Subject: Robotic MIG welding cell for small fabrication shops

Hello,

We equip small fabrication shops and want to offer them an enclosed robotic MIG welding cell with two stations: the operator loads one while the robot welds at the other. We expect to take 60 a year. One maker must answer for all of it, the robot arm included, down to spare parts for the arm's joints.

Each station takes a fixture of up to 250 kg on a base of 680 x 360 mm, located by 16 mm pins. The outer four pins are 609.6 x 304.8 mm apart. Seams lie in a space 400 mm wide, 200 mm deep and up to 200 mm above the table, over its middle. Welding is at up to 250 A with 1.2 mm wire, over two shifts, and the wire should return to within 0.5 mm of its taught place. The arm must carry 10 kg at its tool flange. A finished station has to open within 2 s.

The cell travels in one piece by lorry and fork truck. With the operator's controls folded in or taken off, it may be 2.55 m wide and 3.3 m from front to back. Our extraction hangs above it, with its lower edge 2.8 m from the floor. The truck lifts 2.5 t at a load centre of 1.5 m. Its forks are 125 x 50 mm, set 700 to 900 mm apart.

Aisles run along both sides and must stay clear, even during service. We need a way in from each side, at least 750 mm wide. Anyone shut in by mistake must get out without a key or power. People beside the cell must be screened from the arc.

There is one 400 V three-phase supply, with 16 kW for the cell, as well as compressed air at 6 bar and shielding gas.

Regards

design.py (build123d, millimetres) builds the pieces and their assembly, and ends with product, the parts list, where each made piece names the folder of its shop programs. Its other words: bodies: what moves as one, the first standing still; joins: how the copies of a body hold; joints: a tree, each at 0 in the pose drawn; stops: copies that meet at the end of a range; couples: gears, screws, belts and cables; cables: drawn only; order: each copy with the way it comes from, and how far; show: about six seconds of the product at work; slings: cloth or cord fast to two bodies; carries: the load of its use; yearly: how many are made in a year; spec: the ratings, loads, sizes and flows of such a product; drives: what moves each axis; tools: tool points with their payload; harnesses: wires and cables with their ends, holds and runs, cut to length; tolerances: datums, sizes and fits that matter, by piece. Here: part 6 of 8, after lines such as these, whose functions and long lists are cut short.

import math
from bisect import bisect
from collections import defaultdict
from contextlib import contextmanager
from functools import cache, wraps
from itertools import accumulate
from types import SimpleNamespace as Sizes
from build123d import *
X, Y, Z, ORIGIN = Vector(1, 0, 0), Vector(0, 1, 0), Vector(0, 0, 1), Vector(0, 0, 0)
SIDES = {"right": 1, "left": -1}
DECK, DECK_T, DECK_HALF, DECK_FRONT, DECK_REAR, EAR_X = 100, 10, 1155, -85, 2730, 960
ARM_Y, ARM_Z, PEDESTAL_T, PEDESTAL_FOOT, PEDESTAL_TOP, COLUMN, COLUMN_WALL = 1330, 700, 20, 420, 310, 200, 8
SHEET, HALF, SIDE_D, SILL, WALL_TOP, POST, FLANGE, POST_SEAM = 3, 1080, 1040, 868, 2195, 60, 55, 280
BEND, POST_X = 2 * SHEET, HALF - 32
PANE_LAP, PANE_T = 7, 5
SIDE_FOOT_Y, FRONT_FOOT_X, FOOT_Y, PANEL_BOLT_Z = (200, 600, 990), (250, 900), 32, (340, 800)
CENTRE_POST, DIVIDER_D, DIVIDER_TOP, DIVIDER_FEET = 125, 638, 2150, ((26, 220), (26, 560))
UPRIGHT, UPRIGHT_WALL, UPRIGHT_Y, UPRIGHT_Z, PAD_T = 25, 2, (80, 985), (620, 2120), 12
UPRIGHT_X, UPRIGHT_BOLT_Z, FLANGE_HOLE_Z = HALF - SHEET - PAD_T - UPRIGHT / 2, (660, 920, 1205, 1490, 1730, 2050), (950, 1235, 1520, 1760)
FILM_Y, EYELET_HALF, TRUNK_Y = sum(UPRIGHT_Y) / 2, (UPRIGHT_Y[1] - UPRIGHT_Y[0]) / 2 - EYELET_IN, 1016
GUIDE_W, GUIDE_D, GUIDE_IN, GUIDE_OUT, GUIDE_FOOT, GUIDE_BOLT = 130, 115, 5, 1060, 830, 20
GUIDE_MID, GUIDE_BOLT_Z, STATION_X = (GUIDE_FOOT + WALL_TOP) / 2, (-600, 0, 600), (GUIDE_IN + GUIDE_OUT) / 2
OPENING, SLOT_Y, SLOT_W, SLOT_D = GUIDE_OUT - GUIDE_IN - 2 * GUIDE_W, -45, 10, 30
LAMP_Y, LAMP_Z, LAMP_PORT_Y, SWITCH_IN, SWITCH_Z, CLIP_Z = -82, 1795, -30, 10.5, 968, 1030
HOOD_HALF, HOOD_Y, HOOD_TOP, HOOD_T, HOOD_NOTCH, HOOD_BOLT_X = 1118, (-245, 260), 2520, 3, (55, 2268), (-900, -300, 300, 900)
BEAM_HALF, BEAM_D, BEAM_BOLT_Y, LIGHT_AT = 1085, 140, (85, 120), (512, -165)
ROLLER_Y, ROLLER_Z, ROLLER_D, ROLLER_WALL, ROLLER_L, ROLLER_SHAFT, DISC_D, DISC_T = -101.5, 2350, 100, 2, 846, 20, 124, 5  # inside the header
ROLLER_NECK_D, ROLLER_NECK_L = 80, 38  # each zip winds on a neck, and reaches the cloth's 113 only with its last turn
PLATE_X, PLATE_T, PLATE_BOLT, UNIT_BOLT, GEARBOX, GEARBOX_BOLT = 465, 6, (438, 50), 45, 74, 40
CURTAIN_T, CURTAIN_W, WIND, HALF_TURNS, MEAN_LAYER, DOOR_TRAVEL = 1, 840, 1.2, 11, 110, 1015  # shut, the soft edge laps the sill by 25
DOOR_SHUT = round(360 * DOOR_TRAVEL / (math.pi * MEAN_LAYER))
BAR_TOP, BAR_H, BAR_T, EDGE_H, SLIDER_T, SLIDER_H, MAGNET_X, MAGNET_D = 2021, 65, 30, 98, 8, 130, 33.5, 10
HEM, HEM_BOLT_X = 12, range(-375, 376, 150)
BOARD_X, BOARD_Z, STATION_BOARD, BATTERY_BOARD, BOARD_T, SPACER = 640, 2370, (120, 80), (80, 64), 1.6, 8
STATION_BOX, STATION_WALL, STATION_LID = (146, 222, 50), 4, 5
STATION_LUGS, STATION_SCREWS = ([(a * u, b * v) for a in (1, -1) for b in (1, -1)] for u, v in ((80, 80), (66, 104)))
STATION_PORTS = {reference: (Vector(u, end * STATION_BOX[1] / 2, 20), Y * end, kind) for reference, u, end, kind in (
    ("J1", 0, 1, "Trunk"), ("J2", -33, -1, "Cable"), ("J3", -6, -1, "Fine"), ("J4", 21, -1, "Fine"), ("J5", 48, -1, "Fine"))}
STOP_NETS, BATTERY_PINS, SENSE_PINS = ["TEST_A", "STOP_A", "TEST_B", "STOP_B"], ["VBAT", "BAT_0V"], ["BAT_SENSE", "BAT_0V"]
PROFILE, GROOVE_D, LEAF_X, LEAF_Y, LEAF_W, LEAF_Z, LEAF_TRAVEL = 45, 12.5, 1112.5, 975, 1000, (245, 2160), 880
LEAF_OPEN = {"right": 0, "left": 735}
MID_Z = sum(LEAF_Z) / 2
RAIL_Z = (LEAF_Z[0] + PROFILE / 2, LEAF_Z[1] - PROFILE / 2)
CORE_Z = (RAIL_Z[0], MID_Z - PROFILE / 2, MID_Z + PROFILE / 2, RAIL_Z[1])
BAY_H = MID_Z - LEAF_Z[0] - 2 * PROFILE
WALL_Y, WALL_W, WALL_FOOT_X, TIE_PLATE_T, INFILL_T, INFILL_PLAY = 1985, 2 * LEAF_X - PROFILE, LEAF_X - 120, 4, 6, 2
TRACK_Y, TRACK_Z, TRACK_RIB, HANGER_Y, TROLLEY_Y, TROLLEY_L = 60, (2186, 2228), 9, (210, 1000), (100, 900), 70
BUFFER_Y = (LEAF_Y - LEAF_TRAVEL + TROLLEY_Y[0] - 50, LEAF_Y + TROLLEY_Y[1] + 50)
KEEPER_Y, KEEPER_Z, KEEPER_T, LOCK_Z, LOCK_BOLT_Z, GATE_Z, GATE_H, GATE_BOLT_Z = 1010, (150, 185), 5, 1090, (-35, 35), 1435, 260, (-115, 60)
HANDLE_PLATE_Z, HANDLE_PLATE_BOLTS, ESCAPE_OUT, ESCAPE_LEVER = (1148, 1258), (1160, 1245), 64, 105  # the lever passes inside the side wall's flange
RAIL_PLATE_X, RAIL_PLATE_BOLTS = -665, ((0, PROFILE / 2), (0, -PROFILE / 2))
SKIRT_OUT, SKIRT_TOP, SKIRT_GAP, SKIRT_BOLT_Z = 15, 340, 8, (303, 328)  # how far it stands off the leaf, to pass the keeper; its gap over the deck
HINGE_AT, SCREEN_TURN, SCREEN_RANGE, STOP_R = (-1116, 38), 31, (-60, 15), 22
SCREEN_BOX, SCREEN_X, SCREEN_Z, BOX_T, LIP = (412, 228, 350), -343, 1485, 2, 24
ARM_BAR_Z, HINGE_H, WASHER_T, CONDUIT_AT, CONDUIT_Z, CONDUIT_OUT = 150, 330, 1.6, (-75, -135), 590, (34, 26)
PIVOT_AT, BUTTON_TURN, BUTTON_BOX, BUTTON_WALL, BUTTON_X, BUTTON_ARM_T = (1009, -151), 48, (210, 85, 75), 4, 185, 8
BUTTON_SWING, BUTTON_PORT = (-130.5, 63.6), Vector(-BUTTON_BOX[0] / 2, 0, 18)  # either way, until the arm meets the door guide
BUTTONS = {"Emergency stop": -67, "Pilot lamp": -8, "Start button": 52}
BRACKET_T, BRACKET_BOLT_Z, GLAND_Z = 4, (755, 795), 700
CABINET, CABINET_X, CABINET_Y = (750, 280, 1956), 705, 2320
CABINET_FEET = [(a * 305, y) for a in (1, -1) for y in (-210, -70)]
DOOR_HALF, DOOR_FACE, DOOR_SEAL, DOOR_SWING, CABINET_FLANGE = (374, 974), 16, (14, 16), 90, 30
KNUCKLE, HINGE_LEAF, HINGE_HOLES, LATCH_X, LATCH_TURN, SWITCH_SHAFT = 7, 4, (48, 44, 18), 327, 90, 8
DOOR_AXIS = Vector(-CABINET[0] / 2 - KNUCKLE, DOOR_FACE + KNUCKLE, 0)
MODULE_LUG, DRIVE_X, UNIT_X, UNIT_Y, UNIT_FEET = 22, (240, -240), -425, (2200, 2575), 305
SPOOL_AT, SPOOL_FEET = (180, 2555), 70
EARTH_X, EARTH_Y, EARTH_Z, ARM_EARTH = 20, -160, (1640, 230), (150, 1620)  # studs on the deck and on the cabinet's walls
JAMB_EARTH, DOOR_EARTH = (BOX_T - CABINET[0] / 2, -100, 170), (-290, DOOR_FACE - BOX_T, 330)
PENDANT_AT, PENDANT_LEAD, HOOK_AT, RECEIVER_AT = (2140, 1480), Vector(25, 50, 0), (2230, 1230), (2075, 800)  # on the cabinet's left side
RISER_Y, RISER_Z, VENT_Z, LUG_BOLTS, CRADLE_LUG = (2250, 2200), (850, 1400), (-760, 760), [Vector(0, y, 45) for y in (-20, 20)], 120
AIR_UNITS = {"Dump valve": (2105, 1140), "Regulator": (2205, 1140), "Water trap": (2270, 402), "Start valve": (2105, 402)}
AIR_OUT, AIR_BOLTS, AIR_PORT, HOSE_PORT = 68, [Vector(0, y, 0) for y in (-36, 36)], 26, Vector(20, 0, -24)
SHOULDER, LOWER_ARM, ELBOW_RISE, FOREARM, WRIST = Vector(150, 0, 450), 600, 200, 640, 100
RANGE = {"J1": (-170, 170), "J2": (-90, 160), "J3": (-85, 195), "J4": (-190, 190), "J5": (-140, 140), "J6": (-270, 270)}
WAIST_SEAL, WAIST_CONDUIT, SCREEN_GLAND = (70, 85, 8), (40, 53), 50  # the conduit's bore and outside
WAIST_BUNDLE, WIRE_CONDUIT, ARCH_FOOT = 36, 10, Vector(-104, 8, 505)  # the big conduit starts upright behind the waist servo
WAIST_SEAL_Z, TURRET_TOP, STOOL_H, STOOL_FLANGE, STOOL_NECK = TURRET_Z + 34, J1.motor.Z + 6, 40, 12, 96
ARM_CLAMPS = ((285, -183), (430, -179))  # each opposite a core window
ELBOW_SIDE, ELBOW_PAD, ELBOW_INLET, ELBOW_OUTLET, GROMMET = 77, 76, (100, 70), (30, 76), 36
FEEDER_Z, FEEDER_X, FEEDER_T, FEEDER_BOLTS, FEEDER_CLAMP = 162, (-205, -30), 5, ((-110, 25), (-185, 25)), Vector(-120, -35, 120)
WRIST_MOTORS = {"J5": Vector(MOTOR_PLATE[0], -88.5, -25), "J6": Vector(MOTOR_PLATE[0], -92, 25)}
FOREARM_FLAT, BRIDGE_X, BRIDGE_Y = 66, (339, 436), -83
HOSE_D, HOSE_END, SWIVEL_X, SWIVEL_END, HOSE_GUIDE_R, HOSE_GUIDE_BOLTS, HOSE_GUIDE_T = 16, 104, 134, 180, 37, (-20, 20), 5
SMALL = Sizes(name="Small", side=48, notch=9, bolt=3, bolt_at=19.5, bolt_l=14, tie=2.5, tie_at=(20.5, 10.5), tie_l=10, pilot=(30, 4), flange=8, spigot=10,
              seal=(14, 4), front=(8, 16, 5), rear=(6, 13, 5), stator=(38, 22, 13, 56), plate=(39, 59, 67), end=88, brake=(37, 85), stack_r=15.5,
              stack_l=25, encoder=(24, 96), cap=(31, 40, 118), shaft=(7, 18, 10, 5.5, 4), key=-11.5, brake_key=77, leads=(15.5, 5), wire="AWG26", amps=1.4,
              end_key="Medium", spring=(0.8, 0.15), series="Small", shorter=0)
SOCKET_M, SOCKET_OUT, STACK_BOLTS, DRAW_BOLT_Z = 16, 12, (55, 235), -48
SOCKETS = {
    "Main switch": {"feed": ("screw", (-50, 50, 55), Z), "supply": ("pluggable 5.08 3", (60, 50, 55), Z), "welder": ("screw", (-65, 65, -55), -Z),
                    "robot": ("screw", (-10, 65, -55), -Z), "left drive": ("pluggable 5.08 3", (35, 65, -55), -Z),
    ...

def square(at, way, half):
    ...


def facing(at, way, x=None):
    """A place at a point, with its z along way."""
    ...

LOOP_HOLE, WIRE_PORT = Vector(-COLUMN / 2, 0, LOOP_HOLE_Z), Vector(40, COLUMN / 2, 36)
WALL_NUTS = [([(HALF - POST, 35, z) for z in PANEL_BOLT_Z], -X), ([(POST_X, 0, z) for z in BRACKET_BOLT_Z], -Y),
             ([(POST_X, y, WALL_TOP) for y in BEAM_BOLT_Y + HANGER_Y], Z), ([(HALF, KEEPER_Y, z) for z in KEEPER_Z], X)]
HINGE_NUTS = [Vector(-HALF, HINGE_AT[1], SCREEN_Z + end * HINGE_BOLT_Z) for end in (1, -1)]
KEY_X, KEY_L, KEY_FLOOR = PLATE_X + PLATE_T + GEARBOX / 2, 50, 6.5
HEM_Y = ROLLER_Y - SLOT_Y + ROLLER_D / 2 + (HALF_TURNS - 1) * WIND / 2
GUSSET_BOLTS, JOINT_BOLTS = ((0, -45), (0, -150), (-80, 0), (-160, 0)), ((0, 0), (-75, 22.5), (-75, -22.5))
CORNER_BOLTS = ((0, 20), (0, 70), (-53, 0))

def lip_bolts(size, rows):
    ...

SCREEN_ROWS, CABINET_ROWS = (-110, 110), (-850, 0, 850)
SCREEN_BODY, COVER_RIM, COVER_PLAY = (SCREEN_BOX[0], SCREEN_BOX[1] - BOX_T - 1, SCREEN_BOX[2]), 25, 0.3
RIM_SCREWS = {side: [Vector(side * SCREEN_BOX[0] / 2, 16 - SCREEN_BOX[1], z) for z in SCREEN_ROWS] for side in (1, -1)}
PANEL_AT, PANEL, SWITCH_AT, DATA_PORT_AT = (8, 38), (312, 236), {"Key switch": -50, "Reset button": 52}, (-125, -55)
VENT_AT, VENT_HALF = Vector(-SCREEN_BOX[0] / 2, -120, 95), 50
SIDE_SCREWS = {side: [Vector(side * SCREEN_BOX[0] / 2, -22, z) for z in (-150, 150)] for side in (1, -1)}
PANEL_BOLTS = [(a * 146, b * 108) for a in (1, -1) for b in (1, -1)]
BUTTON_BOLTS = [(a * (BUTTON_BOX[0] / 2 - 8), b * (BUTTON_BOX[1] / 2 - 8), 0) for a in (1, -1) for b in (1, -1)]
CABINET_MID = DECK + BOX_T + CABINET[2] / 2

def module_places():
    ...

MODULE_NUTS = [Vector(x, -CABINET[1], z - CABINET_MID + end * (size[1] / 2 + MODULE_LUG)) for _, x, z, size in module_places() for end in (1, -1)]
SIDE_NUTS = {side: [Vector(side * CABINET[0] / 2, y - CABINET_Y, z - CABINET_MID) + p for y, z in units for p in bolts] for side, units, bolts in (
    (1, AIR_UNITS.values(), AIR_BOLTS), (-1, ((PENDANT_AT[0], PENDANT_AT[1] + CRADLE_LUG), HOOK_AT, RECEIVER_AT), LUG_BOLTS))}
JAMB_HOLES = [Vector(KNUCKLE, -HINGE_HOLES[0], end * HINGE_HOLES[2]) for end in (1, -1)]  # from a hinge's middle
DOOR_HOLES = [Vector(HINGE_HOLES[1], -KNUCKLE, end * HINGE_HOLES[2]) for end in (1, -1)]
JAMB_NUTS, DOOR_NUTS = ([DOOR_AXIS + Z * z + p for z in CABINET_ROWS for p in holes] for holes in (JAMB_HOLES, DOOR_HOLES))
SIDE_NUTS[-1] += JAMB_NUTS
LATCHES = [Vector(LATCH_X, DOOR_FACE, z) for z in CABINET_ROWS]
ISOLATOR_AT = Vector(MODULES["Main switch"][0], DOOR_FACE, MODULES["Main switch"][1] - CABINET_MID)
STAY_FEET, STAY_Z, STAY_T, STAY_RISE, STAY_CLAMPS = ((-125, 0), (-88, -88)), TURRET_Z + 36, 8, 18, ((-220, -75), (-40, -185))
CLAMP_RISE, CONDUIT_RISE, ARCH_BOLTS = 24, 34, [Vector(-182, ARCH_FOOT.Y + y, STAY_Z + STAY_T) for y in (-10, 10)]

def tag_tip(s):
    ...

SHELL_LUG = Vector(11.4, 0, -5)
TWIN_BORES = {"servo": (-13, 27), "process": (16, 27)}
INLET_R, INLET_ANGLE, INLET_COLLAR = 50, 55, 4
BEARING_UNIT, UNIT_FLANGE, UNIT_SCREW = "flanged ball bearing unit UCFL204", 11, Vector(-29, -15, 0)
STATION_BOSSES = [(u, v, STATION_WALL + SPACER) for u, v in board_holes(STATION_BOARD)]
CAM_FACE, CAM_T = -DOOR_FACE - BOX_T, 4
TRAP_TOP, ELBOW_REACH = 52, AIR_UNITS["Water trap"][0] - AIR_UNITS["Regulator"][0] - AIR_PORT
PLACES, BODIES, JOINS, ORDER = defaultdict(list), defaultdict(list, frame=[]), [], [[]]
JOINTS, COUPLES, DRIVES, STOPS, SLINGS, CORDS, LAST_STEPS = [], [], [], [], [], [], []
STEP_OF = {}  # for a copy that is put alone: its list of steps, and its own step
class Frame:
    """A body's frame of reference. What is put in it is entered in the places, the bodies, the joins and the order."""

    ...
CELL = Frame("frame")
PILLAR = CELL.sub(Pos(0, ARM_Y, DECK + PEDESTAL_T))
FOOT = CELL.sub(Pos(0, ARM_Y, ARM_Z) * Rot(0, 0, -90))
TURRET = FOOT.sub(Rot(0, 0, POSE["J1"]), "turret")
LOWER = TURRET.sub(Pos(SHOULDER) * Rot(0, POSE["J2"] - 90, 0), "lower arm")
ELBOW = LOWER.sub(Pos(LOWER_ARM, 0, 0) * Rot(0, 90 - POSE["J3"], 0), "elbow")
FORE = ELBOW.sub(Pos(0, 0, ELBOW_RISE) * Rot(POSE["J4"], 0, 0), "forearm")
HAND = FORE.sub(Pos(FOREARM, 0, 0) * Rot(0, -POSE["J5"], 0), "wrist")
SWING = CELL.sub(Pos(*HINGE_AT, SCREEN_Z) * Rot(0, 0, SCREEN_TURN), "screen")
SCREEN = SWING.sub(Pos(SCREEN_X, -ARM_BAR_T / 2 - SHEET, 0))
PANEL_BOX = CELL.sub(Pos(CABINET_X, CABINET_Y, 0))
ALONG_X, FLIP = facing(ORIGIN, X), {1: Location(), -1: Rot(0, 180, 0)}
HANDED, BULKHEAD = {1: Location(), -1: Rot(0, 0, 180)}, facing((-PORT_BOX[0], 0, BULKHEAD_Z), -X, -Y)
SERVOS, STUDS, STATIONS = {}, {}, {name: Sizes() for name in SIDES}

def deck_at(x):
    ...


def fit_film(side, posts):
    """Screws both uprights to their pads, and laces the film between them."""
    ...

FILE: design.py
def fit_walls():
    floor = DECK + SHEET
    with CELL.group("front", -Y, 700):
        front = CELL.put("Front panel")
        CELL.clinch_nuts(6, front, [(side * 60, SHEET, GUIDE_FOOT - 30) for side in (1, -1)], Y)
        post = CELL.put("Centre post", weld=front)
        CELL.put("Divider", way=Y, weld=post)
    CELL.screws(8, 12, [(side * x, FOOT_Y, floor) for x in FRONT_FOOT_X for side in (1, -1)] + [(x, y, floor) for x, y in DIVIDER_FEET], Z)
    CELL.put("Centre bracket", Pos(0, 0, GUIDE_FOOT), -Y)
    CELL.screws(6, 12, [(side * 60, -BRACKET_T, GUIDE_FOOT - 30) for side in (1, -1)], -Y, "Button")
    for name, side in SIDES.items():
        out, station = X * side, STATIONS[name]
        with CELL.group(f"{name} wall", out, 100):
            station.wall = CELL.put(f"{name.capitalize()} side panel")
            for points, way in WALL_NUTS:
                inward = -Vector(side * way.X, way.Y, way.Z)
                CELL.clinch_nuts(6, station.wall, [Vector(side * x, y, z) + inward * SHEET for x, y, z in points], inward)
            if side < 0:
                CELL.clinch_nuts(6, station.wall, [p + X * SHEET for p in HINGE_NUTS], X)
            posts = [CELL.sub(Pos(side * UPRIGHT_X, y, 0) * HANDED[side]) for y in UPRIGHT_Y]
            CELL.step([post.copy("Upright pad", Pos(UPRIGHT / 2, 0, z), weld=station.wall) for post in posts for z in UPRIGHT_BOLT_Z], -out, 60)
            CELL.put("Window pane", Pos(side * (HALF - SHEET - PANE_T / 2), 0, 0), -out, glue=station.wall)  # elastic glazing tape
            CELL.put("Window gasket", Pos(side * (HALF + 2), 0, 0), out, glue=station.wall)
            fit_film(side, posts)
        CELL.screws(8, 12, [(side * POST_X, y, floor) for y in SIDE_FOOT_Y], Z)
        CELL.put("Post foot", Pos(side * POST_X, 0, DECK), -Y)
        CELL.screws(8, 12, [(side * POST_X, FOOT_Y, floor)], Z)
        CELL.screws(6, 10, [(side * (HALF - POST - SHEET), 35, z) for z in PANEL_BOLT_Z], -out, "Button")
        CELL.put(f"{name.capitalize()} corner bracket", Pos(side * POST_X, 0, GUIDE_FOOT), -Y)
        CELL.screws(6, 16, [(side * POST_X, -BUTTON_ARM_T, z) for z in BRACKET_BOLT_Z], -Y, "Button")
        for x, hand in ((GUIDE_IN, side), (GUIDE_OUT, -side)):
            place = Pos(side * x, 0, GUIDE_MID) * FLIP[hand]
            station.guide = CELL.put("Door guide", place, -Y)
            CELL.put("Zip track", place * Pos(GUIDE_W, SLOT_Y, 0), X * hand, glue=station.guide)
            CELL.screws(6, 10, [(side * x + hand * GUIDE_BOLT, SHEET, GUIDE_MID + z) for z in GUIDE_BOLT_Z], Y, "Button")
        station.lamp = CELL.put("Green lamp", facing((side * GUIDE_OUT, LAMP_Y, LAMP_Z), out), out)
        station.switch = CELL.put("Curtain switch", facing((side * (GUIDE_OUT - GUIDE_W + SWITCH_IN), 0, SWITCH_Z), Y), Y, 40)
        station.gland = CELL.put("Cable gland", facing((side * POST_X, 0, GLAND_Z), -Y), -Y, 10)
    with CELL.group("head beam"):
        CELL.clinch_nuts(6, CELL.put("Head beam"), [(x, BEAM_D / 2, HOOD_TOP - HOOD_T - SHEET) for x in HOOD_BOLT_X], -Z)
    CELL.screws(6, 10, [(side * POST_X, y, WALL_TOP + SHEET) for side in (1, -1) for y in BEAM_BOLT_Y], Z, "Button")


def fit_door(name, side):
    station, head = STATIONS[name], CELL.sub(Pos(side * STATION_X, ROLLER_Y, ROLLER_Z))
    drive_end = head.sub(FLIP[side])
    roller, bar = drive_end.sub(body=f"{name} roller"), CELL.sub(Pos(side * STATION_X, SLOT_Y, BAR_TOP), f"{name} bar")
    with bar.group(f"{name} bottom bar", Z, 700):
        rail = bar.put("Bottom bar")
        with bar.group(f"{name} sensing edge", X, OPENING):  # drawn into the slots; the sliders shut it in
            edge = bar.put("Soft edge", Pos(0, 0, -BAR_H))
            bar.put("Contact strip", Pos(0, 0, 16 - BAR_H - EDGE_H), X, OPENING, glue=edge)
        ends = [Vector(end * (OPENING / 2 - 27), 0, -38.5) for end in (1, -1)]
        for end, at in zip((1, -1), ends):
            bar.put("Bar slider", Pos(at) * HANDED[end], X * end)
        bar.screws(6, 16, [at + Y * (BAR_T / 2) for at in ends], Y, "Button")
        outer = f"Bar slider-{len(PLACES['Bar slider']) - (side > 0)}"
        magnet = facing((side * (ends[0].X + MAGNET_X), -SLIDER_T / 2, ends[0].Z), Y)
        bar.put("Coded magnet", magnet, Y, 20, press=outer)  # captive in the guide's slot; shut, it lies 5 to 7 from the curtain switch
    with head.group(f"{name} roller", -Y, 200):
        shaft, tube = roller.put("Roller shaft"), roller.put("Roller tube", way=-X, travel=900)
        discs = []
        for end in (1, -1):
            web = roller.put("Roller bulkhead", Pos(end * ((ROLLER_L - DISC_T) / 2 - ROLLER_NECK_L), 0, 0), X * end, 170, weld=[shaft, tube])
            neck = roller.put("Roller neck", Pos(end * (ROLLER_L - ROLLER_NECK_L) / 2, 0, 0), X * end, 170, weld=web)
            discs.append(roller.put("Roller disc", Pos(end * (ROLLER_L + DISC_T) / 2, 0, 0), X * end, 130, weld=[shaft, neck]))
        for end in (1, -1):
            cheek = head.sub(FLIP[end])
            with cheek.group(f"{name} cheek {end}", X, 120):
                plate, studs = cheek.put("Roller plate"), [Vector(PLATE_X, 0, b * UNIT_BOLT) for b in (1, -1)]
                cheek.step([cheek.copy("Weld stud", facing(at, -X), weld=plate) for at in studs], -X, 60)
                cheek.bearing("Roller bearing", Pos(PLATE_X, 0, 0), roller.body, -X, 60)
                cheek.step([cheek.copy("Bearing nut", facing(at - X * UNIT_FLANGE, -X)) for at in studs], -X, 30)
            cheek.sub(body=roller.body).put("Bearing set screw", facing(X * PLATE_X + UNIT_SCREW - Y, -Y), -Y, 10)
        roller.put("Roller key", Pos(KEY_X, 0, 0), travel=10, press=shaft)
    head.screws(6, 10, [(a * PLATE_BOLT[0], SHEET - ROLLER_Y, b * PLATE_BOLT[1]) for a in (1, -1) for b in (1, -1)], Y, "Button")
    seat_x = Pos(PLATE_X + PLATE_T, 0, 0)
    motor = [drive_end.copy("Door motor", seat_x), roller.copy("Door motor output", seat_x)]
    drive_end.step(motor, X, 100)
    drive_end.screws(6, 80, square(X * (PLATE_X + PLATE_T + GEARBOX), X, GEARBOX_BOLT), X)
    curtain = head.copy("Curtain", glue=[tube, rail])  # peelable tape places both hems; the dead turns and the hem strip carry the load
    zips = [CELL.copy("Curtain zip", Pos(side * STATION_X + end * CURTAIN_W / 2, SLOT_Y, 0) * HANDED[end], sew=curtain) for end in (1, -1)]
    ORDER[-1] += [{"put": [curtain], "in_place": "wound"}, {"put": zips, "in_place": "threaded"}]
    bar.put("Hem strip", Pos(0, HEM_Y + CURTAIN_T, 0), Y, 20)
    bar.screws(4, 10, [(x, HEM_Y + CURTAIN_T + SHEET, -HEM / 2) for x in HEM_BOLT_X], Y, "Button")
    head.hinge(f"{name} door", roller.body, axis=-X, range=[0, DOOR_SHUT])
    hems = [Vector(side * STATION_X + x, SLOT_Y, 0) for x in (0, 5 - CURTAIN_W / 2, CURTAIN_W / 2 - 5)]
    JOINTS.append({"name": f"{name} curtain", "type": "cord", "on": "frame", "moves": bar.body, "at": hems[0] + Z * ROLLER_Z, "axis": Z, "range": [0, DOOR_TRAVEL]})
    COUPLES.append({"follows": f"{name} curtain", "drive": f"{name} door", "ratio": DOOR_TRAVEL / DOOR_SHUT, "drum": discs[0]})
    # The bar closes by its own 24 N; a touch on its sensing edge reverses the drive.
    CORDS.extend({"d": 0.7 * CURTAIN_T, "finish": "black fabric", "through": [["frame", at + Z * ROLLER_Z, -Z], [bar.body, at + Z * BAR_TOP, -Z]]} for at in hems)
    SLINGS.append([curtain, roller.body, bar.body])
    DRIVES.append({"joint": f"{name} door", "by": motor, "rated": 18, "peak": 50, "speed": 1650, "brake": True})
    station.motor = motor[0]


def fit_station_box(name, side):
    station = STATIONS[name]
    station.case = case = CELL.sub(facing((side * BOARD_X, SHEET, BOARD_Z), Y, Z * -side))
    with case.group(f"{name} station box", Z, 150):
        case.put("Station box")
        station.ports = {reference: case.put(f"{kind} gland", facing(at, way), way, 10) for reference, (at, way, kind) in STATION_PORTS.items()}
        station.board = case.put("Station board", Pos(0, 0, STATION_WALL + SPACER))
        case.screws(3, 8, [Vector(p) + Z * BOARD_T for p in STATION_BOSSES], Z)
    case.screws(4, 8, [(u, v, STATION_WALL) for u, v in STATION_LUGS], Z, "Button")


def close_station_box(name):
    rim = STATIONS[name].case.sub(Pos(0, 0, STATION_BOX[2]))
    with rim.group(f"{name} station lid", Z, 10):
        rim.put("Station gasket", way=-Z, travel=10, press=rim.put("Station lid"))
    rim.screws(4, 16, [(u, v, STATION_LID) for u, v in STATION_SCREWS], Z)


def fit_framed_panel(panel, kind, upright, half):
    """Rails and infills between two uprights. Gives the uprights."""
    first = panel.put(upright, Pos(half, 0, 0))
    low, high, middle = [panel.copy(f"{kind} rail", Pos(0, 0, z)) for z in RAIL_Z] + [panel.copy(f"{kind} mid rail", Pos(0, 0, MID_Z))]
    panel.step([low, high, middle], -X, 30)
    panel.screws(8, 50, [(half + PROFILE / 2 - GROOVE_D - 0.5, 0, z) for z in CORE_Z], X)
    panel.step([panel.copy(f"{kind} infill", Pos(0, 0, MID_Z + b * (PROFILE + BAY_H / 2) - INFILL_PLAY / 2), glue=under)  # bedded in silicone
                for b, under in ((1, middle), (-1, low))], -X, 2 * half)
    second = panel.put(upright, Pos(-half, 0, 0) * HANDED[-1], -X)
    panel.screws(8, 50, [(GROOVE_D + 0.5 - half - PROFILE / 2, 0, z) for z in CORE_Z], -X)
    return first, second


def fit_rear_wall():
    wall, face = CELL.sub(Pos(0, WALL_Y + PROFILE / 2, 0)), WALL_Y - TIE_PLATE_T
    CELL.step([CELL.copy("Wall foot", Pos(side * WALL_FOOT_X, WALL_Y, 0)) for side in (1, -1)], Z, 30)
    CELL.screws(8, 12, [(side * WALL_FOOT_X, WALL_Y - 40, DECK + TIE_PLATE_T) for side in (1, -1)], Z)
    with wall.group("rear wall", Y, 100):
        fit_framed_panel(wall, "Wall", "Wall post", LEAF_X)
        CELL.put("Rail plate", Pos(RAIL_PLATE_X, WALL_Y, MID_Z), -Y, 20)
        CELL.screws(6, 25, [(RAIL_PLATE_X + x, face, MID_Z + z) for x, z in RAIL_PLATE_BOLTS], -Y, "Button")
        for name, side in SIDES.items():
            gusset = CELL.sub(Pos(side * LEAF_X, WALL_Y - TIE_PLATE_T / 2, 0) * HANDED[side])
            for plate, level, bolts in (("Wall gusset", RAIL_Z[1], GUSSET_BOLTS), ("Joint plate", MID_Z, JOINT_BOLTS), ("Corner plate", RAIL_Z[0], CORNER_BOLTS)):
                CELL.step([gusset.copy(plate, Pos(0, 0, level))], -Y, 20)
                CELL.screws(6, 25, [(side * (LEAF_X + x), face, level + z) for x, z in bolts], -Y, "Button")
            gate = wall.sub(Pos(side * (LEAF_X + PROFILE / 2), 0, GATE_Z) * HANDED[side])
            STATIONS[name].gate = gate.put("Gate box", way=X)
            gate.screws(6, 25, [(4, 0, z) for z in GATE_BOLT_Z], X, "Button")
    CELL.screws(6, 25, [(side * WALL_FOOT_X + x, face, RAIL_Z[0]) for side in (1, -1) for x in (-40, 40)], -Y, "Button")


def fit_leaf(name, side):
    out, opened, top = X * side, LEAF_OPEN[name], TRACK_Z[1]
    leaf = CELL.sub(Pos(side * LEAF_X, LEAF_Y + LEAF_W / 2 - opened, 0) * Rot(0, 0, 90), f"{name} leaf")
    line, half = CELL.sub(Pos(side * LEAF_X, 0, 0)), (LEAF_W - PROFILE) / 2
    with CELL.group(f"{name} leaf", out, 100):
        stiles = fit_framed_panel(leaf, "Leaf", "Leaf stile", half)
        for end, upright in zip((1, -1), stiles):
            leaf.put("Stile cap", Pos(end * half, 0, LEAF_Z[0]), -Z, 20, press=upright)
        leaf.put("Slot cover", Pos(-LEAF_W / 2, 0, 0) * HANDED[-1], -X, 20, glue=stiles[1])
        pads = [facing((-half, side * PROFILE / 2, z), Y * side) for z in (LEAF_Z[0] + 75, MID_Z, LEAF_Z[1] - 75)]
        leaf.step([leaf.copy("Glide pad", place, glue=stiles[1]) for place in pads], Y * side, 10)
        for face, pieces in ((side, ["Leaf handle"]), (-side, ["Escape housing", "Escape handle"])):
            lock = leaf.sub(facing((half, -face * PROFILE / 2, LOCK_Z), Z * face, Y * -face))
            lock.step([lock.copy(piece) for piece in pieces], X, 60)
            lock.screws(6, 25, [(4, 0, z) for z in LOCK_BOLT_Z], X, "Button")
        inner = leaf.sub(facing((half, side * PROFILE / 2, 0), Z, Y * side))
        inner.put("Handle plate", way=X)
        inner.screws(6, 25, [(SHEET, 0, z) for z in HANDLE_PLATE_BOLTS], X, "Button")
        trolleys = [leaf.put("Trolley", Pos(y - LEAF_W / 2, 0, LEAF_Z[1]) * Rot(0, 0, 90)) for y in TROLLEY_Y]
        track = line.put("Leaf track", Pos(0, 0, TRACK_Z[0]), -Y, 2000)
        buffers = [line.put("Track buffer", Pos(0, y, top - TRACK_RIB), way, 120) for y, way in zip(BUFFER_Y, (-Y, Y))]
        line.screws(6, 16, [(0, y, top) for y in BUFFER_Y], Z)
        line.put("Track cap", Pos(0, TRACK_Y, TRACK_Z[0]), -Y, 30, press=track)
    CELL.step([CELL.copy("Track hanger", Pos(side * POST_X, y, WALL_TOP) * HANDED[side]) for y in HANGER_Y] + [line.copy("Track strap", Pos(0, WALL_Y, top))], Z, 30)
    CELL.screws(6, 12, [(side * POST_X, y, WALL_TOP + BRACKET_T) for y in HANGER_Y] + [(side * LEAF_X, y, top + BRACKET_T) for y in (*HANGER_Y, WALL_Y - 20)],
                Z, "Button")
    line.screws(8, 16, [(0, WALL_Y + PROFILE / 2, top + BRACKET_T)], Z)
    CELL.put("Leaf keeper", Pos(side * HALF, KEEPER_Y, 0) * HANDED[side], out)
    CELL.screws(6, 12, [(side * (HALF + KEEPER_T), KEEPER_Y, z) for z in KEEPER_Z], out, "Button")
    skirt = leaf.sub(facing((0, -side * PROFILE / 2, 0), Z, Y * -side))
    skirt.put("Leaf skirt", way=X, travel=80)
    skirt.screws(6, 25, [(BOX_T, end * half, z) for end in (1, -1) for z in SKIRT_BOLT_Z], X, "Button")
    lock = line.sub(Pos(side * PROFILE / 2, WALL_Y + PROFILE / 2, LOCK_Z) * HANDED[side])
    STATIONS[name].interlock = lock.put("Leaf interlock", way=Y * side)
    lock.screws(6, 25, [(4, 0, z) for z in LOCK_BOLT_Z], X, "Button")
    ends = [opened - LEAF_TRAVEL, opened]
    JOINTS.append({"name": leaf.body, "type": "slide", "on": "frame", "moves": leaf.body, "at": leaf.point(0, 0, top - 25), "axis": Y, "range": ends})
    STOPS.extend({"joint": leaf.body, "at": end, "between": pair} for end, *pair in zip(ends, trolleys, buffers))


def fit_screen_arm():
    bracket = CELL.put("Hinge bracket", Pos(*HINGE_AT, SCREEN_Z), -X)
    CELL.screws(6, 12, [p - X * BRACKET_T for p in HINGE_NUTS], -X, "Button")
    with SWING.group("screen arm", -X, 80):
        post = SWING.put("Hinge post")
        bars = [SWING.put("Screen bar", Pos(0, 0, b * ARM_BAR_Z), -X, weld=post) for b in (1, -1)]
        SCREEN.put("Screen box back", way=-Y, weld=bars)
    for end, bar in zip((1, -1), bars):
        lug = SWING.sub(facing(Z * (end * HINGE_H / 2), Z * end))
        washer = lug.put("Friction washer", way=Y, travel=50)
        lug.put("Friction washer", Pos(0, 0, WASHER_T + BRACKET_T))
        pin = lug.put("Stop pin", Pos(-STOP_R, 0, -18), press=bar)
    outer = HINGE_H / 2 + 2 * WASHER_T + BRACKET_T
    SWING.screws(8, 20, [Z * -outer], -Z)
    SWING.put("Clamp lever", facing(Z * outer, -Z, -X), travel=20)
    CELL.device("Conduit fitting", (-POST_X, 0, CONDUIT_Z), -Y, SHEET, Vector(-1, 0, 2))
    SWING.sub(body="frame").hinge("screen", "screen", range=SCREEN_RANGE, holds_by=[washer, bracket])
    STOPS.extend({"joint": "screen", "at": end, "between": [pin, bracket]} for end in SCREEN_RANGE)


def fit_screen_box():
    width, depth, height = SCREEN_BOX
    with SCREEN.group("screen box", -Y, 30):
        box = SCREEN.put("Screen box")
        SCREEN.clinch_nuts(5, box, [Vector(p) - Y * BOX_T for p in lip_bolts(SCREEN_BOX, SCREEN_ROWS)], -Y)
        sides = {1: SIDE_SCREWS[1], -1: SIDE_SCREWS[-1] + square(VENT_AT, X, VENT_HALF)}
        for side, points in sides.items():
            SCREEN.clinch_nuts(5, box, [p - X * (side * BOX_T) for p in points + RIM_SCREWS[side]], X * -side)
        SCREEN.put("Screen box top", Pos(0, 0, height / 2), weld=box)
        SCREEN.put("Screen box floor", Pos(0, 0, -height / 2 - BOX_T), -Z, weld=box)
        SCREEN.put("Vent plate", Pos(VENT_AT), -X, 20)
        SCREEN.screws(5, 8, square(VENT_AT - X * BOX_T, X, VENT_HALF), -X, "Button")
        for side, points in SIDE_SCREWS.items():
            SCREEN.screws(5, 8, points, X * side, "Button")
        SCREEN.put("Screen cover", way=-Y)
        for side, points in RIM_SCREWS.items():
            SCREEN.screws(5, 8, [p + X * (side * (COVER_PLAY + BOX_T)) for p in points], X * side, "Button")
        panel = SCREEN.sub(facing((PANEL_AT[0], -depth, PANEL_AT[1]), -Y))
        panel.put("Touch panel")
        panel.screws(4, 8, [(u, v, -BOX_T) for u, v in PANEL_BOLTS], -Z, "Button")
        port = SCREEN.sub(facing((-width / 2, *DATA_PORT_AT), -X, -Y))
        port.put("Data port")
        port.screws(4, 8, [(0, v, -BOX_T) for v in (-65, 65)], -Z, "Button")
        for piece, x in SWITCH_AT.items():
            SCREEN.device(piece, (x, -depth, -130), -Y, BOX_T)
        SCREEN.device("Conduit fitting", (*CONDUIT_AT, -height / 2 - BOX_T), -Z, BOX_T)
    SCREEN.screws(5, 8, [Vector(p) + Y * SHEET for p in lip_bolts(SCREEN_BOX, SCREEN_ROWS)], Y, "Button")


def fit_buttons(name, side):
    station = STATIONS[name]
    arm = CELL.sub(Pos(side * PIVOT_AT[0], PIVOT_AT[1], GUIDE_FOOT) * Rot(0, 0, side * (90 - BUTTON_TURN) - 90), f"{name} buttons")
    station.box = box = arm.sub(Pos(BUTTON_X, 0, BUTTON_ARM_T))
    plate = arm.put("Button arm")
    lever = CELL.sub(body=arm.body).put("Clamp lever", Pos(arm.point(0, 0, -BUTTON_ARM_T)) * Rot(0, 0, 205), -Z, 20)
    box.put("Button box")
    box.screws(5, 16, [Vector(p) - Z * BUTTON_ARM_T for p in BUTTON_BOLTS], -Z, "Button")
    station.box_gland = box.put("Cable gland", facing(BUTTON_PORT, -X), -X, 10)
    with box.group(f"{name} button lid"):
        box.put("Button lid", Pos(0, 0, BUTTON_BOX[2]))
        station.buttons = {piece: box.device(piece, (x, 0, BUTTON_BOX[2]), Z, BUTTON_WALL) for piece, x in BUTTONS.items()}
    box.screws(4, 10, [Vector(p) + Z * BUTTON_BOX[2] for p in BUTTON_BOLTS], Z, "Button")
    arm.sub(body="frame").hinge(arm.body, arm.body, axis=Z * side, range=BUTTON_SWING, holds_by=[lever, f"{name.capitalize()} corner bracket-1"])
    STOPS.extend({"joint": arm.body, "at": end, "between": [plate, station.guide]} for end in BUTTON_SWING)


def fit_air_set():
    places = {unit: Pos(HALF, *at) for unit, at in AIR_UNITS.items()}
    drop = CELL.sub(Pos(HALF + AIR_OUT, AIR_UNITS["Water trap"][0], 0))
    with CELL.group("air drop", X, 100):
        CELL.put("Water trap", places["Water trap"])
        valve = drop.put("Ball valve", Pos(0, 0, AIR_UNITS["Water trap"][1] + TRAP_TOP))
        pipe = drop.put("Air pipe", crimp=valve)  # each compression nut swages its ring onto the pipe
        drop.put("Pipe elbow", Pos(0, 0, AIR_UNITS["Regulator"][1]), crimp=pipe)
        for piece, way in (("Regulator", -Y), ("Filter bowl", -Z), ("Bowl drain", -Z)):
            CELL.put(piece, places["Regulator"], way)
    CELL.put("Dump valve", places["Dump valve"], X, 100)
    CELL.step([CELL.copy(piece, places["Start valve"]) for piece in ("Start valve", "Valve knob")], X, 100)
    CELL.screws(5, 10, [Vector(HALF + 6, *at) + p for at in AIR_UNITS.values() for p in AIR_BOLTS], X, "Button")


def fit_rear_deck():
    width, depth, height = CABINET
    STUDS["arm"] = CELL.put("Earth stud", Pos(*ARM_EARTH, DECK), weld="Deck plate-1")
    STUDS["skid"] = PANEL_BOX.put("Earth stud", Pos(EARTH_X, EARTH_Y, DECK), weld="Deck plate-1")
    with PANEL_BOX.group("cabinet", path=[Z * 30, Y * 500]):
        wrap = PANEL_BOX.sub(Pos(0, 0, CABINET_MID))
        body = wrap.put("Cabinet")
        wrap.clinch_nuts(5, body, MODULE_NUTS, -Y)
        for side, points in SIDE_NUTS.items():
            wrap.clinch_nuts(5, body, [p - X * (side * BOX_T) for p in points], X * -side)
        for name, z in zip(("main", "cabinet"), EARTH_Z):
            STUDS[name] = PANEL_BOX.put("Earth stud", facing((EARTH_X, BOX_T - depth, z), Y), Y, 20, weld=body)
        STUDS["jamb"] = PANEL_BOX.put("Earth stud", facing(JAMB_EARTH, X), X, 20, weld=body)
        PANEL_BOX.put("Cabinet floor", Pos(0, 0, DECK), -Z, weld=body)
        PANEL_BOX.put("Cabinet top", Pos(0, 0, CABINET_MID + height / 2), weld=body)
    PANEL_BOX.screws(8, 10, [(x, y, DECK + BOX_T) for x, y in CABINET_FEET], Z)
    for piece, x, z, size in module_places():
        PANEL_BOX.put(piece, Pos(x, BOX_T - depth, z), Y, depth)
        PANEL_BOX.screws(5, 10, [(x, BOX_T + 6 - depth, z + end * (size[1] / 2 + MODULE_LUG)) for end in (1, -1)], Y, "Button", depth)
    fit_air_set()
    for piece, at, lug in (("Pendant cradle", PENDANT_AT, (BOX_T, 0, CRADLE_LUG)), ("Cable hook", HOOK_AT, X * SHEET), ("Edge receiver", RECEIVER_AT, X * 6)):
        wall = CELL.sub(Pos(HALF - width, *at) * HANDED[-1])
        wall.put(piece, way=X)
        wall.screws(5, 10, [p + lug for p in LUG_BOLTS], X, "Button")
    CELL.put("Teach pendant", Pos(HALF - width - 5, *PENDANT_AT) * HANDED[-1], rests="Pendant cradle-1")
    for piece, y in zip(("Arm controller", "Welding source"), UNIT_Y):
        CELL.put(piece, Pos(UNIT_X, y, DECK))
        CELL.screws(8, 12, [(UNIT_X + a * UNIT_FEET, y, DECK + SHEET) for a in (1, -1)], Z)
    spool = CELL.sub(Pos(*SPOOL_AT, DECK))
    spool.put("Wire spool")
    spool.screws(8, 12, [(a * SPOOL_FEET, 0, SHEET) for a in (1, -1)], Z)


def fit_hood():
    with CELL.group("hood", path=[Y * -50, Z * 400]):
        hood = CELL.put("Hood")
        for side in (1, -1):
            CELL.put("Hood end", Pos(side * (HOOD_HALF - HOOD_T / 2), 0, 0), X * side, weld=hood)
        for name, side in SIDES.items():
            STATIONS[name].light = CELL.device("Work light", (side * LIGHT_AT[0], LIGHT_AT[1], WALL_TOP), -Z, HOOD_T)
            STATIONS[name].light_tie = CELL.put("Tie mount", Pos(side * 850, LIGHT_AT[1], WALL_TOP + HOOD_T), travel=10, glue=hood)
    CELL.screws(6, 10, [(x, BEAM_D / 2, HOOD_TOP) for x in HOOD_BOLT_X], Z, "Button")


def close_cabinet():
    wrap = PANEL_BOX.sub(Pos(0, 0, CABINET_MID))
    door, latches = wrap.sub(body="cabinet door"), [f"door latch {k}" for k, _ in enumerate(LATCHES, 1)]
    hooked = {"at": wrap.point(CABINET[0] / 2 - LIP, -BOX_T, 0), "axis": -Z, "angle": 3.5}  # its cams go behind the lip first
    with door.group("cabinet door", path=[X * -25, Y * 80], turn=hooked):
        sheet = door.put("Cabinet door")
        door.clinch_nuts(5, sheet, [p - Y * BOX_T for p in DOOR_NUTS], -Y)
        STUDS["door"] = door.put("Earth stud", facing(Vector(DOOR_EARTH) - Z * CABINET_MID, -Y), -Y, 20, weld=sheet)
        door.step([door.copy("Filter mat", Pos(0, DOOR_FACE - BOX_T, z), glue=sheet) for z in VENT_Z], -Y, 20)
        seal = door.put("Door seal", way=-Y, glue=sheet)
        door.device("Isolator handle", ISOLATOR_AT, Y, BOX_T)
        for name, at in zip(latches, LATCHES):
            lock = door.sub(facing(at, Y))
            turning, housing = lock.sub(body=name), lock.copy("Latch housing")
            spindle = turning.copy("Latch spindle")
            lock.step([housing, spindle], Z, 30)
            lock.put("Panel nut", Pos(0, 0, -BOX_T), -Z, 30)
            cam = turning.put("Latch cam", way=-Z, travel=10)
            turning.screws(6, 10, [Z * (CAM_FACE - CAM_T)], -Z, "Button")
            lock.hinge(name, name, range=[0, LATCH_TURN], holds_by=[spindle, housing])
            STOPS.extend({"joint": name, "at": end, "between": [cam, housing]} for end in (0, LATCH_TURN))
    for z in CABINET_ROWS:
        fixed, moving = (frame.sub(Pos(DOOR_AXIS + Z * z)) for frame in (wrap, door))
        leaves = [fixed.copy("Jamb hinge"), moving.copy("Door hinge")]
        fixed.step(leaves, (Y - X).normalized(), 60)
        fixed.screws(5, 10, [p - X * HINGE_LEAF for p in JAMB_HOLES], -X, "Button")
        moving.screws(5, 10, [p + Y * HINGE_LEAF for p in DOOR_HOLES], Y, "Button")
    wrap.hinge(door.body, door.body, DOOR_AXIS, range=[0, DOOR_SWING], holds_by="hand", after=dict.fromkeys(latches, LATCH_TURN))
    STOPS.extend({"joint": door.body, "at": end, "between": pair} for end, pair in ((0, [seal, "Cabinet-1"]), (DOOR_SWING, leaves)))



# The free lengths of each harness, in the order of its runs
CUT_LIST = {
    "J1 servo": [190, 135, 105, 112, 16],
    "J2 servo": [190, 135, 105, 112, 16],
    "J3 servo": [170, 115, 85, 90, 16],
    "J5 servo": [120, 80, 85, 64, 19],
    "J6 servo": [120, 80, 85, 64, 19],
    "J4 servo": [112, 82, 72, 64, 19],
    "Arm": [111, 65, 117, 70, 123, 85, 120, 105, 120, 110, 125, 120, 582, 245, 792, 213, 1030, 535, 585, 225, 600, 146, 445, 220, 670, 146, 600, 170, 390, 295,
            65, 505, 33, 66, 505, 33, 135, 920, 200, 530, 175, 550, 180, 565, 120, 620, 165, 315, 715, 190, 795],
    "Torch": [806],
    "Battery alarm": [60],
    "Arm connection": [935, 380],
    "Earth of arm": [305, 495],
    "Welder link": [280],
    "Weld return, right": [390, 290, 325, 1260, 930],
    "Weld return, left": [210, 290, 365, 1260, 930],
    "Air set": [130, 350, 505, 370, 280, 48, 113],
    "Reamer": [310, 280, 320, 515, 550, 230, 380, 405],
    "Pendant": [9085, 500],
    "Mains": [735, 570, 550, 675],
    "Mains branches": [550, 385, 335, 435, 300, 545],
    "Earth": [105],
    "Earth of skid": [160],
    "Supply feed": [360],
    "24 V": [290, 370, 240],
    "Robot stops": [120, 230, 310, 245, 350, 240, 160],
    "Mains of right drive": [495],
    "Control of right drive": [355],
    "Mains of left drive": [350],
    "Control of left drive": [355],
    "Buttons, right": [70, 285, 180, 355, 370, 330, 490, 425, 19, 70, 265, 285, 41, 100, 170],
    "Lamp, right": [70, 205, 905, 330],
    "Work light, right": [70, 190, 420, 370],
    "Trunk, right": [66, 860, 485, 380, 342, 270, 270, 270, 270, 270, 270, 330, 1158, 225, 255, 355, 180, 450, 350, 185, 310, 225, 200, 210,
                     715],
    "Buttons, left": [70, 230, 180, 355, 370, 330, 490, 425, 19, 70, 255, 285, 41, 100, 170],
    "Lamp, left": [70, 225, 905, 330],
    "Work light, left": [70, 260, 420, 370],
    "Service port": [250],
    "Trunk, left": [66, 860, 485, 380, 342, 270, 270, 270, 270, 270, 270, 330, 1158, 225, 350, 370, 350, 300, 305, 350, 180, 450, 350, 185, 310,
                    245, 215, 210, 685, 605, 430, 300, 250, 250, 370, 55, 76, 195, 200, 180, 120, 105, 175],
    "Earth of door": [280],
}
COLOURS = ["brown", "blue", "white", "green", "yellow", "grey", "pink", "red", "black", "violet", "orange", "turquoise"]
SERVO_NETS = ["U", "V", "W", "PE", "BRAKE+", "BRAKE-", "ENC_5V", "ENC_0V", "DATA+", "DATA-"]
ARM_NETS, GATE_NETS = SERVO_NETS + BATTERY_PINS, ["+24V", "GND", *STOP_NETS, "REQUEST", "RESET"]
EDGE_NETS = ["+24V", "GND", *(f"{name.upper()}_EDGE_{channel}" for name in SIDES for channel in "AB")]
HYBRID = "hybrid: the encoder's twisted pairs lie in a screen of their own"
DATA_NETS, DRAIN_PIN, SHELL = SERVO_NETS[-2:], len(ARM_NETS) + 1, "shell"  # a metal plug clamps the screens all round, on its shell
LOOSE_NETS = [net for net in ARM_NETS if net not in DATA_NETS]
MAINS_NETS, LOCK_NETS = ["L1", "L2", "L3", "PE"], ["+24V", "LOCK_A", "GND", "LOCK_B", "UNLOCK"]
# Where a standard plug has its own order: the 3-pole M8 has no pin 2, and the third contact of the M23 power plug is its leading earth.
STANDARD_PINS = {"M8 3": {"LIGHT_LOW": 3}, "M23 6": {"PE": 3, "L3": 4}}
POWER_NETS = ["U", "V", "W", "L1", "L2", "L3", "N", "+24V", "GND", "MOTOR+", "MOTOR-"]

LEAD_WAYS = {"Large": [[(0, -34, 132), (-17, -25, 149), (-18, 0, 160), (-7, 9, 160), (0, -5, 160)],
                       [(19, -22, 152), (20, 5, 165), (10, 14, 165), (2, 0, 164)],
                       [(0, 8, 160), (0, 22, 164), (0, 14, 171), (0, -10, 169)],
                       [(14, 28, 154), (22, 22, 158), (22, -12, 158)]],
             "Small": [[(0, -15.6, 88), (-6, -13, 98), (-10, 0, 99), (-5, 13, 99), (7, 11, 99), (8, -2, 100), (2, -5, 103)],
                       [(8, -12, 99), (10, 0, 103), (5, 13, 103), (-7, 11, 103), (-7, 1, 103)],
                       [(2, -4, 101), (8, -11, 106), (-3, -15, 109), (-10, -5, 107), (-9, 10, 106), (0, 12, 104)],
                       [(9, 13, 103), (13, 2, 106), (9, -12, 107), (4, -10, 100), (7, -2, 100)]]}
HARNESSES, TIE_RISE = [], 6.5
COIL_TURNS, COIL_R, COIL_DROP, COIL_PITCH = 6, 110, 300, 12


def load(net, amps):
    return amps if net in POWER_NETS else min(amps, 0.5 if net.startswith(("BRAKE", "VALVE", "UNLOCK")) else 0.15) * (net != "PE")


def axis_net(net, prefix):
    return net if net in ("PE", *BATTERY_PINS) else prefix + net


def screen_core(first, second):
    return ["SCREEN", str(first), str(second), "grey", 0]


def frame_of(copy):
    piece, number = copy.rsplit("-", 1)
    return Frame(None, PLACES[piece][int(number) - 1])


class Harness:
    """One harness, laid after the step named, or when the last of its clamps and tie blocks has been fitted."""

    def __init__(self, name, after=None):
        self.name, self.after, self.lengths = name, after, iter(CUT_LIST.get(name, ()))
        self.ends, self.holds, self.runs, self.wires, self.cables = {}, {}, [], [], []

    def __enter__(self):
        return self

    def __exit__(self, *_):
        HARNESSES.append({"name": self.name, "after": self.after or ORDER[-1][-1]["put"][0], "ends": self.ends, "holds": self.holds,
                          "runs": self.runs, "wires": self.wires, "cables": self.cables})

    def end(self, name, on, by, at, out, row=None, frame=None, **more):
        frame = frame or frame_of(on)
        self.ends[name] = {"on": on, "by": by, "at": frame.point(at), "out": frame.way(out), "row": frame.way(row or (Y if out.X else X)), **more}
        return name

    def plug(self, unit, socket):
        by, at, out = SOCKETS[unit.rsplit("-", 1)[0]][socket]
        return self.end(f"{unit} {socket}", unit, by, Vector(at) + out * SOCKET_OUT, out, **({"pitch": 9} if by == "screw" else {"keyed": "coding pins"}))

    def board(self, board, reference, prefix=""):
        self.ends[prefix + reference] = {"board": board, "ref": reference, "keyed": "coding pins"}
        return prefix + reference

    def boxed(self, station, reference):
        """A plug of a station's board, and the gland through which its cable is threaded first."""
        self.ends[self.board(station.board, reference)]["fitted_in_place"] = True
        return reference, self.hold(f"gland {reference}", station.ports[reference], Z * 6, Z)

    def open_end(self, name, at, out):
        self.ends[name] = {"by": "open", "at": Vector(at), "out": out}
        return name

    def hold(self, name, by, at, along, frame=None):
        frame = frame or frame_of(by)
        self.holds[name] = {"by": by, "at": frame.point(at), "along": frame.way(along)}
        return name

    def grommet(self, name, frame, piece, wall, at, way):
        return self.hold(name, frame.put(piece, facing(at, way), way, 15, press=wall), Z * -1.5, Z)

    def ties(self, on, normal, along, d, *points, frame=CELL, way_out=()):
        """Anchors for a bundle d across: blocks that snap into a profile's slot, or cleats that are welded to steel before it is coated."""
        if on.startswith("Wall"):
            names = [frame.copy("Tie block", facing(p, normal, along), snap=on) for p in points]
            frame.step(names, normal, 15)
        else:
            names, (steps, host) = [frame.copy("Tie cleat", facing(p, normal, along), weld=on) for p in points], STEP_OF[on]
            for name, (x, y, _) in zip(names, points):  # on a side wall they are reached round the flanges
                legs = [Y * math.copysign(80, FILM_Y - y), X * math.copysign(155, -x)] if "side panel" in on else way_out
                steps.insert(steps.index(host) + 1, {"put": [name], "path": [normal * 10, *legs]} if legs else {"put": [name], "from": normal, "travel": 10})
        self.holds.update({name: {"tie": name, "at": frame.point(Vector(p) + normal * (TIE_RISE + d / 2)), "along": frame.way(along)}
                           for name, p in zip(names, points)})
        return names

    def deck_ties(self, d, x, *ys):
        return self.ties(deck_at(x), Z, Y, d, *[(x, y, DECK) for y in ys])

    def run(self, first, *path, **more):
        via, points = [first], []
        for item in path:
            if isinstance(item, str):
                via, points = [*via, next(self.lengths, 0), *points, item], []
            else:
                points.append(Vector(item))
        self.runs.append({"via": via, **more})

    def cable(self, kind, d, start, end, nets=(), amps=0.2, prefix="", heavy="", screen=(), only=None):
        """A cable wired pin to pin, but for STANDARD_PINS. Phases and supplies carry amps; heavy is their size, if it is not that of the other cores.
        screen: what its screen is joined to at each end. only: the nets that it has, if another cable shares its plugs."""
        def pins(net, pin):
            return [str(STANDARD_PINS.get(self.ends.get(name, {}).get("by"), {}).get(net, pin)) for name in (start, end)]
        cores = [["PE", *pins(net, pin), "green-yellow" + heavy, 0] if net == "PE"
                 else [axis_net(net, prefix), *pins(net, pin), colour + heavy * (net in POWER_NETS), load(net, amps)]
                 for pin, (net, colour) in enumerate(zip(nets, COLOURS), 1) if net in (only or nets)]
        cores += [screen_core(*screen)] if screen else []
        self.cables.append({"kind": kind, "d": d, "from": start, "to": end, **({"cores": cores} if cores else {"amps": amps})})

    def stud(self, name, out):
        return self.end(name, STUDS[name], "ring M6", Z * 10, out, Z)

    def earth(self, *path, kind="10 mm2"):
        self.run(*path)
        self.wires.append(["PE", f"{path[0]}.1", f"{path[-1]}.1", f"{kind} green-yellow"])

    def pair(self, nets, first_pin, *path):
        """A twisted pair from a board's two-pin header."""
        self.run(*path, cover="twisted")
        self.wires += [[net, f"{path[0]}.{k + 1}", f"{path[-1]}.{first_pin + k}", f"AWG26 {colour}", 0.01] for k, (net, colour) in enumerate(zip(nets, ("red", "black")))]

    def lead(self, kind, d, nets, amps, *path):
        """A cable that runs alone."""
        self.run(*path)
        self.cable(kind, d, path[0], path[-1], nets, amps)


def wire_servo(axis, servo):
    """The leads of stator, brake, encoder and frame, soldered to the socket before the cap goes on. Their slack lies in a turn over the encoder."""
    s, r = servo.size, servo.size.leads[0]
    units = {"stator": (servo.motor[0], (0, -r, s.stator[3]), (0, -4), ARM_NETS[:3], s.wire),
             "brake": (servo.brake, (0.35 * r, -0.93 * r, s.brake[1]), (0, 0), ARM_NETS[4:6], "AWG28"),
             "encoder": (servo.encoder, (0, 0, s.encoder[1]), (0, 4), ARM_NETS[6:], "AWG28"),
             "frame": (servo.tag, tag_tip(s), (5.5, 0), ["PE"], s.wire)}
    with Harness(f"{axis} servo", servo.open_until) as h:
        for (unit, (on, at, place, nets, wire)), way in zip(units.items(), LEAD_WAYS[s.series]):
            start = h.end(unit, on, "solder" if unit == "frame" else "lead", at, Z, frame=None if unit == "frame" else servo.case, pitch=1.8 if wire == "AWG18" else 1)
            pins = h.end(f"{unit} pins", servo.socket, "solder", (*place, -7.5), -Z, pitch=1.6 if unit == "encoder" else 2.2)
            h.run(start, *(servo.case.point(x, y, z - s.shorter) for x, y, z in way), pins)
            h.wires += [[axis_net(net, f"{axis}_"), f"{start}.{pin}", f"{pins}.{pin}",
                         f"{wire} PTFE {'green-yellow' if net == 'PE' else COLOURS[ARM_NETS.index(net)]}", load(net, s.amps)] for pin, net in enumerate(nets, 1)]
        h.run(h.end("shell", servo.shell, "solder", SHELL_LUG, -Z, after=servo.nut), "frame pins")
        h.wires.append(["SCREEN>PE", "shell.1", "frame pins.1", "AWG24 PTFE green-yellow", 0])


def wire_arm():
    rise = Z * CLAMP_RISE
    with Harness("Arm") as h:
        port = h.hold("base port", "Screen gland-1", Z * 1.5, Z)
        waist = h.hold("waist", TURRET.put("Waist bush", Pos(0, 0, TURRET_TOP), press="Turret-1"), Z * -6.5, Z)
        arch = h.hold("arch", TURRET.put("Conduit clamp", facing(ARCH_FOOT - X * CONDUIT_RISE, X, Z), X, 15), Z * CONDUIT_RISE, X)
        stay = h.hold("stay", TURRET.put("Conduit clamp", Pos(*STAY_CLAMPS[0], STAY_Z + STAY_T) * Rot(0, 0, -50)), Z * CONDUIT_RISE, X)
        twins = [TURRET.put("Twin clamp", Pos(*STAY_CLAMPS[1], STAY_Z + STAY_T) * Rot(0, 0, -18)),
                 *(LOWER.put("Twin clamp", facing((x, y, 0), -Y), -Y) for x, y in ARM_CLAMPS)]
        grey = [h.hold(f"servo {k}", twin, rise + Y * TWIN_BORES["servo"][0], X) for k, twin in enumerate(twins, 1)]
        black = [h.hold(f"process {k}", twin, rise + Y * TWIN_BORES["process"][0], X) for k, twin in enumerate(twins, 1)]
        feeder = h.hold("feeder", ELBOW.put("Sleeve clamp", facing(FEEDER_CLAMP, -Y) * Rot(0, 0, 17), -Y), rise, X)
        ORDER[-1].append({"put": [ELBOW.copy("Lock nut", facing(FEEDER_CLAMP + Y * FEEDER_T, Y))], "path": [ELBOW.way(Y * 10), ELBOW.way(X * -160)]})
        bend = ELBOW.put("Conduit bend", facing((ELBOW_INLET[0], -56, ELBOW_INLET[1]), -Y) * Rot(0, 0, 5), -Y, 15, press="Elbow-1")
        inlet = h.hold("elbow inlet", bend, X * -INLET_R, Z, frame_of(bend).sub(Pos(INLET_R, 0, INLET_COLLAR) * Rot(0, INLET_ANGLE - 3, 0)))
        outlet = h.hold("elbow outlet", "Small grommet-1", Z * -1.5, Z)
        entry = h.hold("box entry", "Sleeve grommet-1", Z * -1.5, Z)
        h.holds[port]["after"], h.holds[entry]["after"] = "@port plate", "@connector box"
        for k, axis in enumerate(RANGE):
            servo, base, prefix = SERVOS[axis], f"base {axis}", f"{axis}_"
            h.end(axis, servo.socket, "M17 14", Z * SOCKET_OUT, Z, keyed="marked sleeves", **({"exit": TURRET.way(-X)} if axis == "J2" else {}))
            h.end(base, "Base socket-1", "Mini-Fit 2x7", (32 * (k // 3) - 10, 16 * (k % 3 - 1), -8), -Z, keyed="housings coded A to F")
            h.run(base, port)
            h.pair(BATTERY_PINS, len(SERVO_NETS) + 1, h.board("Battery board-1", axis, "battery "), base)  # crimped in with the cable's cores
            if axis in WRIST_MOTORS:  # the jacket ends before J4: only fine loose cores and a thin screened pair are twisted
                h.cable("10x0.25 screened robot cable", 6.5, base, f"strip {axis}", ARM_NETS, SMALL.amps, prefix, screen=(DRAIN_PIN, DRAIN_PIN), only=LOOSE_NETS)
                h.wires += [[net, f"strip {axis}.{pin}", f"{axis}.{SHELL if net == 'SCREEN' else pin}", f"0.25 mm2 PTFE flex {colour}", amps]
                            for net, pin, _, colour, amps in h.cables[-1]["cores"]]
                h.cable("2x0.08 PTFE screened robot cable, twisted", 2.2, base, axis, ARM_NETS, prefix=prefix, screen=(DRAIN_PIN + 1, SHELL), only=DATA_NETS)
            else:
                d, heavy = (6.5, "") if servo.size is SMALL else (9, " 1.5 mm2")
                h.cable(f"12x0.25 screened robot cable, {HYBRID}", d, base, axis, ARM_NETS, servo.size.amps, prefix, heavy, (DRAIN_PIN, SHELL))
        # The cables twist loose over 800 mm along J1's axis, from the pedestal's clamp to the turret. Both ends of the conduit turn with the turret.
        drop, = h.ties("Pedestal column-1", -Y, Z, WAIST_BUNDLE, (-58, ARM_Y + COLUMN / 2 - COLUMN_WALL, 300), way_out=[Z * 450])
        h.run(port, FOOT.point(-62, 0, 98), FOOT.point(-52, -10, -10), drop, FOOT.point(-26, -22, -510), h.hold("pedestal", "Loop clamp-1", rise, X),
              FOOT.point(50, 36, -230), FOOT.point(36, 16, -10), waist, cover="sleeve")
        h.run(waist, arch, cover="sleeve")
        h.run(arch, *(TURRET.point(p) for p in ((-135, 12, 660), (-270, 40, 745), (-410, 75, 650), (-420, 85, 480), (-325, 35, 375))), stay,
              cover=f"conduit {WAIST_CONDUIT[0]}")
        h.run(stay, *(TURRET.point(p) for p in ((-160, -105, 352), (-105, -50, 355), (-110, 40, 365), (-190, 85, 440), (-195, 92, 520))), "J1")
        h.run(stay, *(TURRET.point(p) for p in ((-125, -80, 350), (-85, 40, 330), (-60, 160, 325), (30, 172, 335))), "J2")
        h.run(stay, grey[0], cover="grey conduit 20")
        h.run(grey[0], TURRET.point(130, -210, 370), TURRET.point(140, -215, 500), grey[1], cover="grey sleeve")
        h.run(*grey[1:], inlet, cover="grey conduit 20")
        h.run(stay, black[0], TURRET.point(110, -175, 330), TURRET.point(130, -180, 480), *black[1:], LOWER.point(570, -200, 130), ELBOW.point(-250, -100, 10),
              feeder, cover="sleeve")
        h.run(inlet, ELBOW.point(95, 10, 74), outlet)
        h.run(outlet, ELBOW.point(-120, 45, 55), ELBOW.point(-185, 110, 20), "J3")
        h.run(outlet, ELBOW.point(-100, 25, 72), ELBOW.point(-155, 15, 95), "J4")
        for (axis, at), apart in zip(WRIST_MOTORS.items(), (-4, 4)):
            h.holds[f"bridge {axis}"] = {"tie": "Cable bridge-1", "at": FORE.point(BRIDGE_X[0], BRIDGE_Y - 5.5, at.Z), "along": FORE.way(X)}
            h.ends[f"strip {axis}"] = {"by": "strip", "at": ELBOW.point(-5, 36 + 1.25 * apart, 91), "along": ELBOW.way(Vector(-8, 1, 3).normalized()),
                                       "body": ELBOW.body}
            way = [FORE.point(p) for p in ((70, 1.5 * apart, -14), (165, 1.5 * apart, -14), (255, apart - 22, at.Z / 2))]
            h.run(outlet, f"strip {axis}")
            h.run(f"strip {axis}", ELBOW.point(-32, 42 + apart, 118), ELBOW.point(-15, 30 + apart, 165), ELBOW.point(20, 6 + apart, 184),
                  *way, f"bridge {axis}", axis, cover="sleeve")
        floor = h.deck_ties(24, SPOOL_AT[0], 1950, 2150)
        h.run(port, entry)
        h.run(entry, (20, 1720, 700), (120, 1760, 250), *floor, cover="sleeve")
        sources = {"weld 1": h.plug("Welding source-1", "plus 1"), "weld 2": h.plug("Welding source-1", "plus 2"), "control": h.plug("Welding source-1", "feeder"),
                   "gas": h.open_end("gas line", (280, DECK_REAR, DECK + 4), -Y)}
        ends = {socket: (source, h.plug("Wire feeder-1", socket)) for socket, source in sources.items()}
        for socket, (source, inlet) in ends.items():
            h.run(floor[1], *[(280, 2380, DECK + 8)] * (socket == "gas"), source)
            h.run(feeder, inlet)
        for half in ("weld 1", "weld 2"):  # 2.5 A/mm2; the two give off 12 W a metre
            h.wires.append(["WELD", *(f"{end}.1" for end in ends[half]), "50 mm2 silicone flex black", 125])
        h.cable("8x0.25 screened robot cable", 7, *ends["control"], ["MOTOR+", "MOTOR-", "VALVE+", "VALVE-", "TACHO_5V", "TACHO_0V", "TACHO", "SENSE"], 4,
                heavy=" 1 mm2", screen=(SHELL, SHELL))
        h.cable("PU gas hose", 6, *ends["gas"], amps=0)
        # The welding wire passes the connector box by: it joins the bundle in the pedestal, and leaves it for a wide loop into the feeder's back,
        # in line with the rolls. Both its couplings swivel.
        spool, rolls = h.plug("Wire spool-1", "wire"), h.plug("Wire feeder-1", "wire")
        column = h.grommet("column", PILLAR, "Fine grommet", "Pedestal column-1", WIRE_PORT, Y)
        h.run(spool, *h.deck_ties(WIRE_CONDUIT, 225, 2080), (195, 1830, 150), column, PILLAR.point(20, 12, 62), "pedestal")
        h.run(black[2], LOWER.point(540, -205, 90), ELBOW.point(-210, -110, -40), ELBOW.point(-320, -20, 120), rolls)
        h.cable("black PTFE-lined wire conduit hose", WIRE_CONDUIT, spool, rolls, amps=0)


def wire_torch():
    with Harness("Torch") as h:
        # 60 mm2 of strands lie between a 7 mm gas tube and a 1.6 mm jacket: at 250 A, 21 W a metre and 27 K over the air.
        # Its plain power pin is clamped in the feeder, and passes the wrist.
        h.lead("coaxial MIG torch hose, through-arm type, 350 A, with liner, gas passage and 60 mm2 of copper", HOSE_D, (), 250,
               h.end("feeder", "Wire feeder-1", "fitting", (FEEDER_X[1] + 6, 0, ELBOW_RISE), X, amps=350),
               FORE.point(160, 0, 4), FORE.point(430, 0, 22), FORE.point(530, 0, 55), FORE.point(605, 0, 35), HAND.point(20, 0, 0),
               h.end("torch", "Swivel stem-1", "fitting", Z * HOSE_END, -Z, drawn="Hose fitting-1", amps=350))
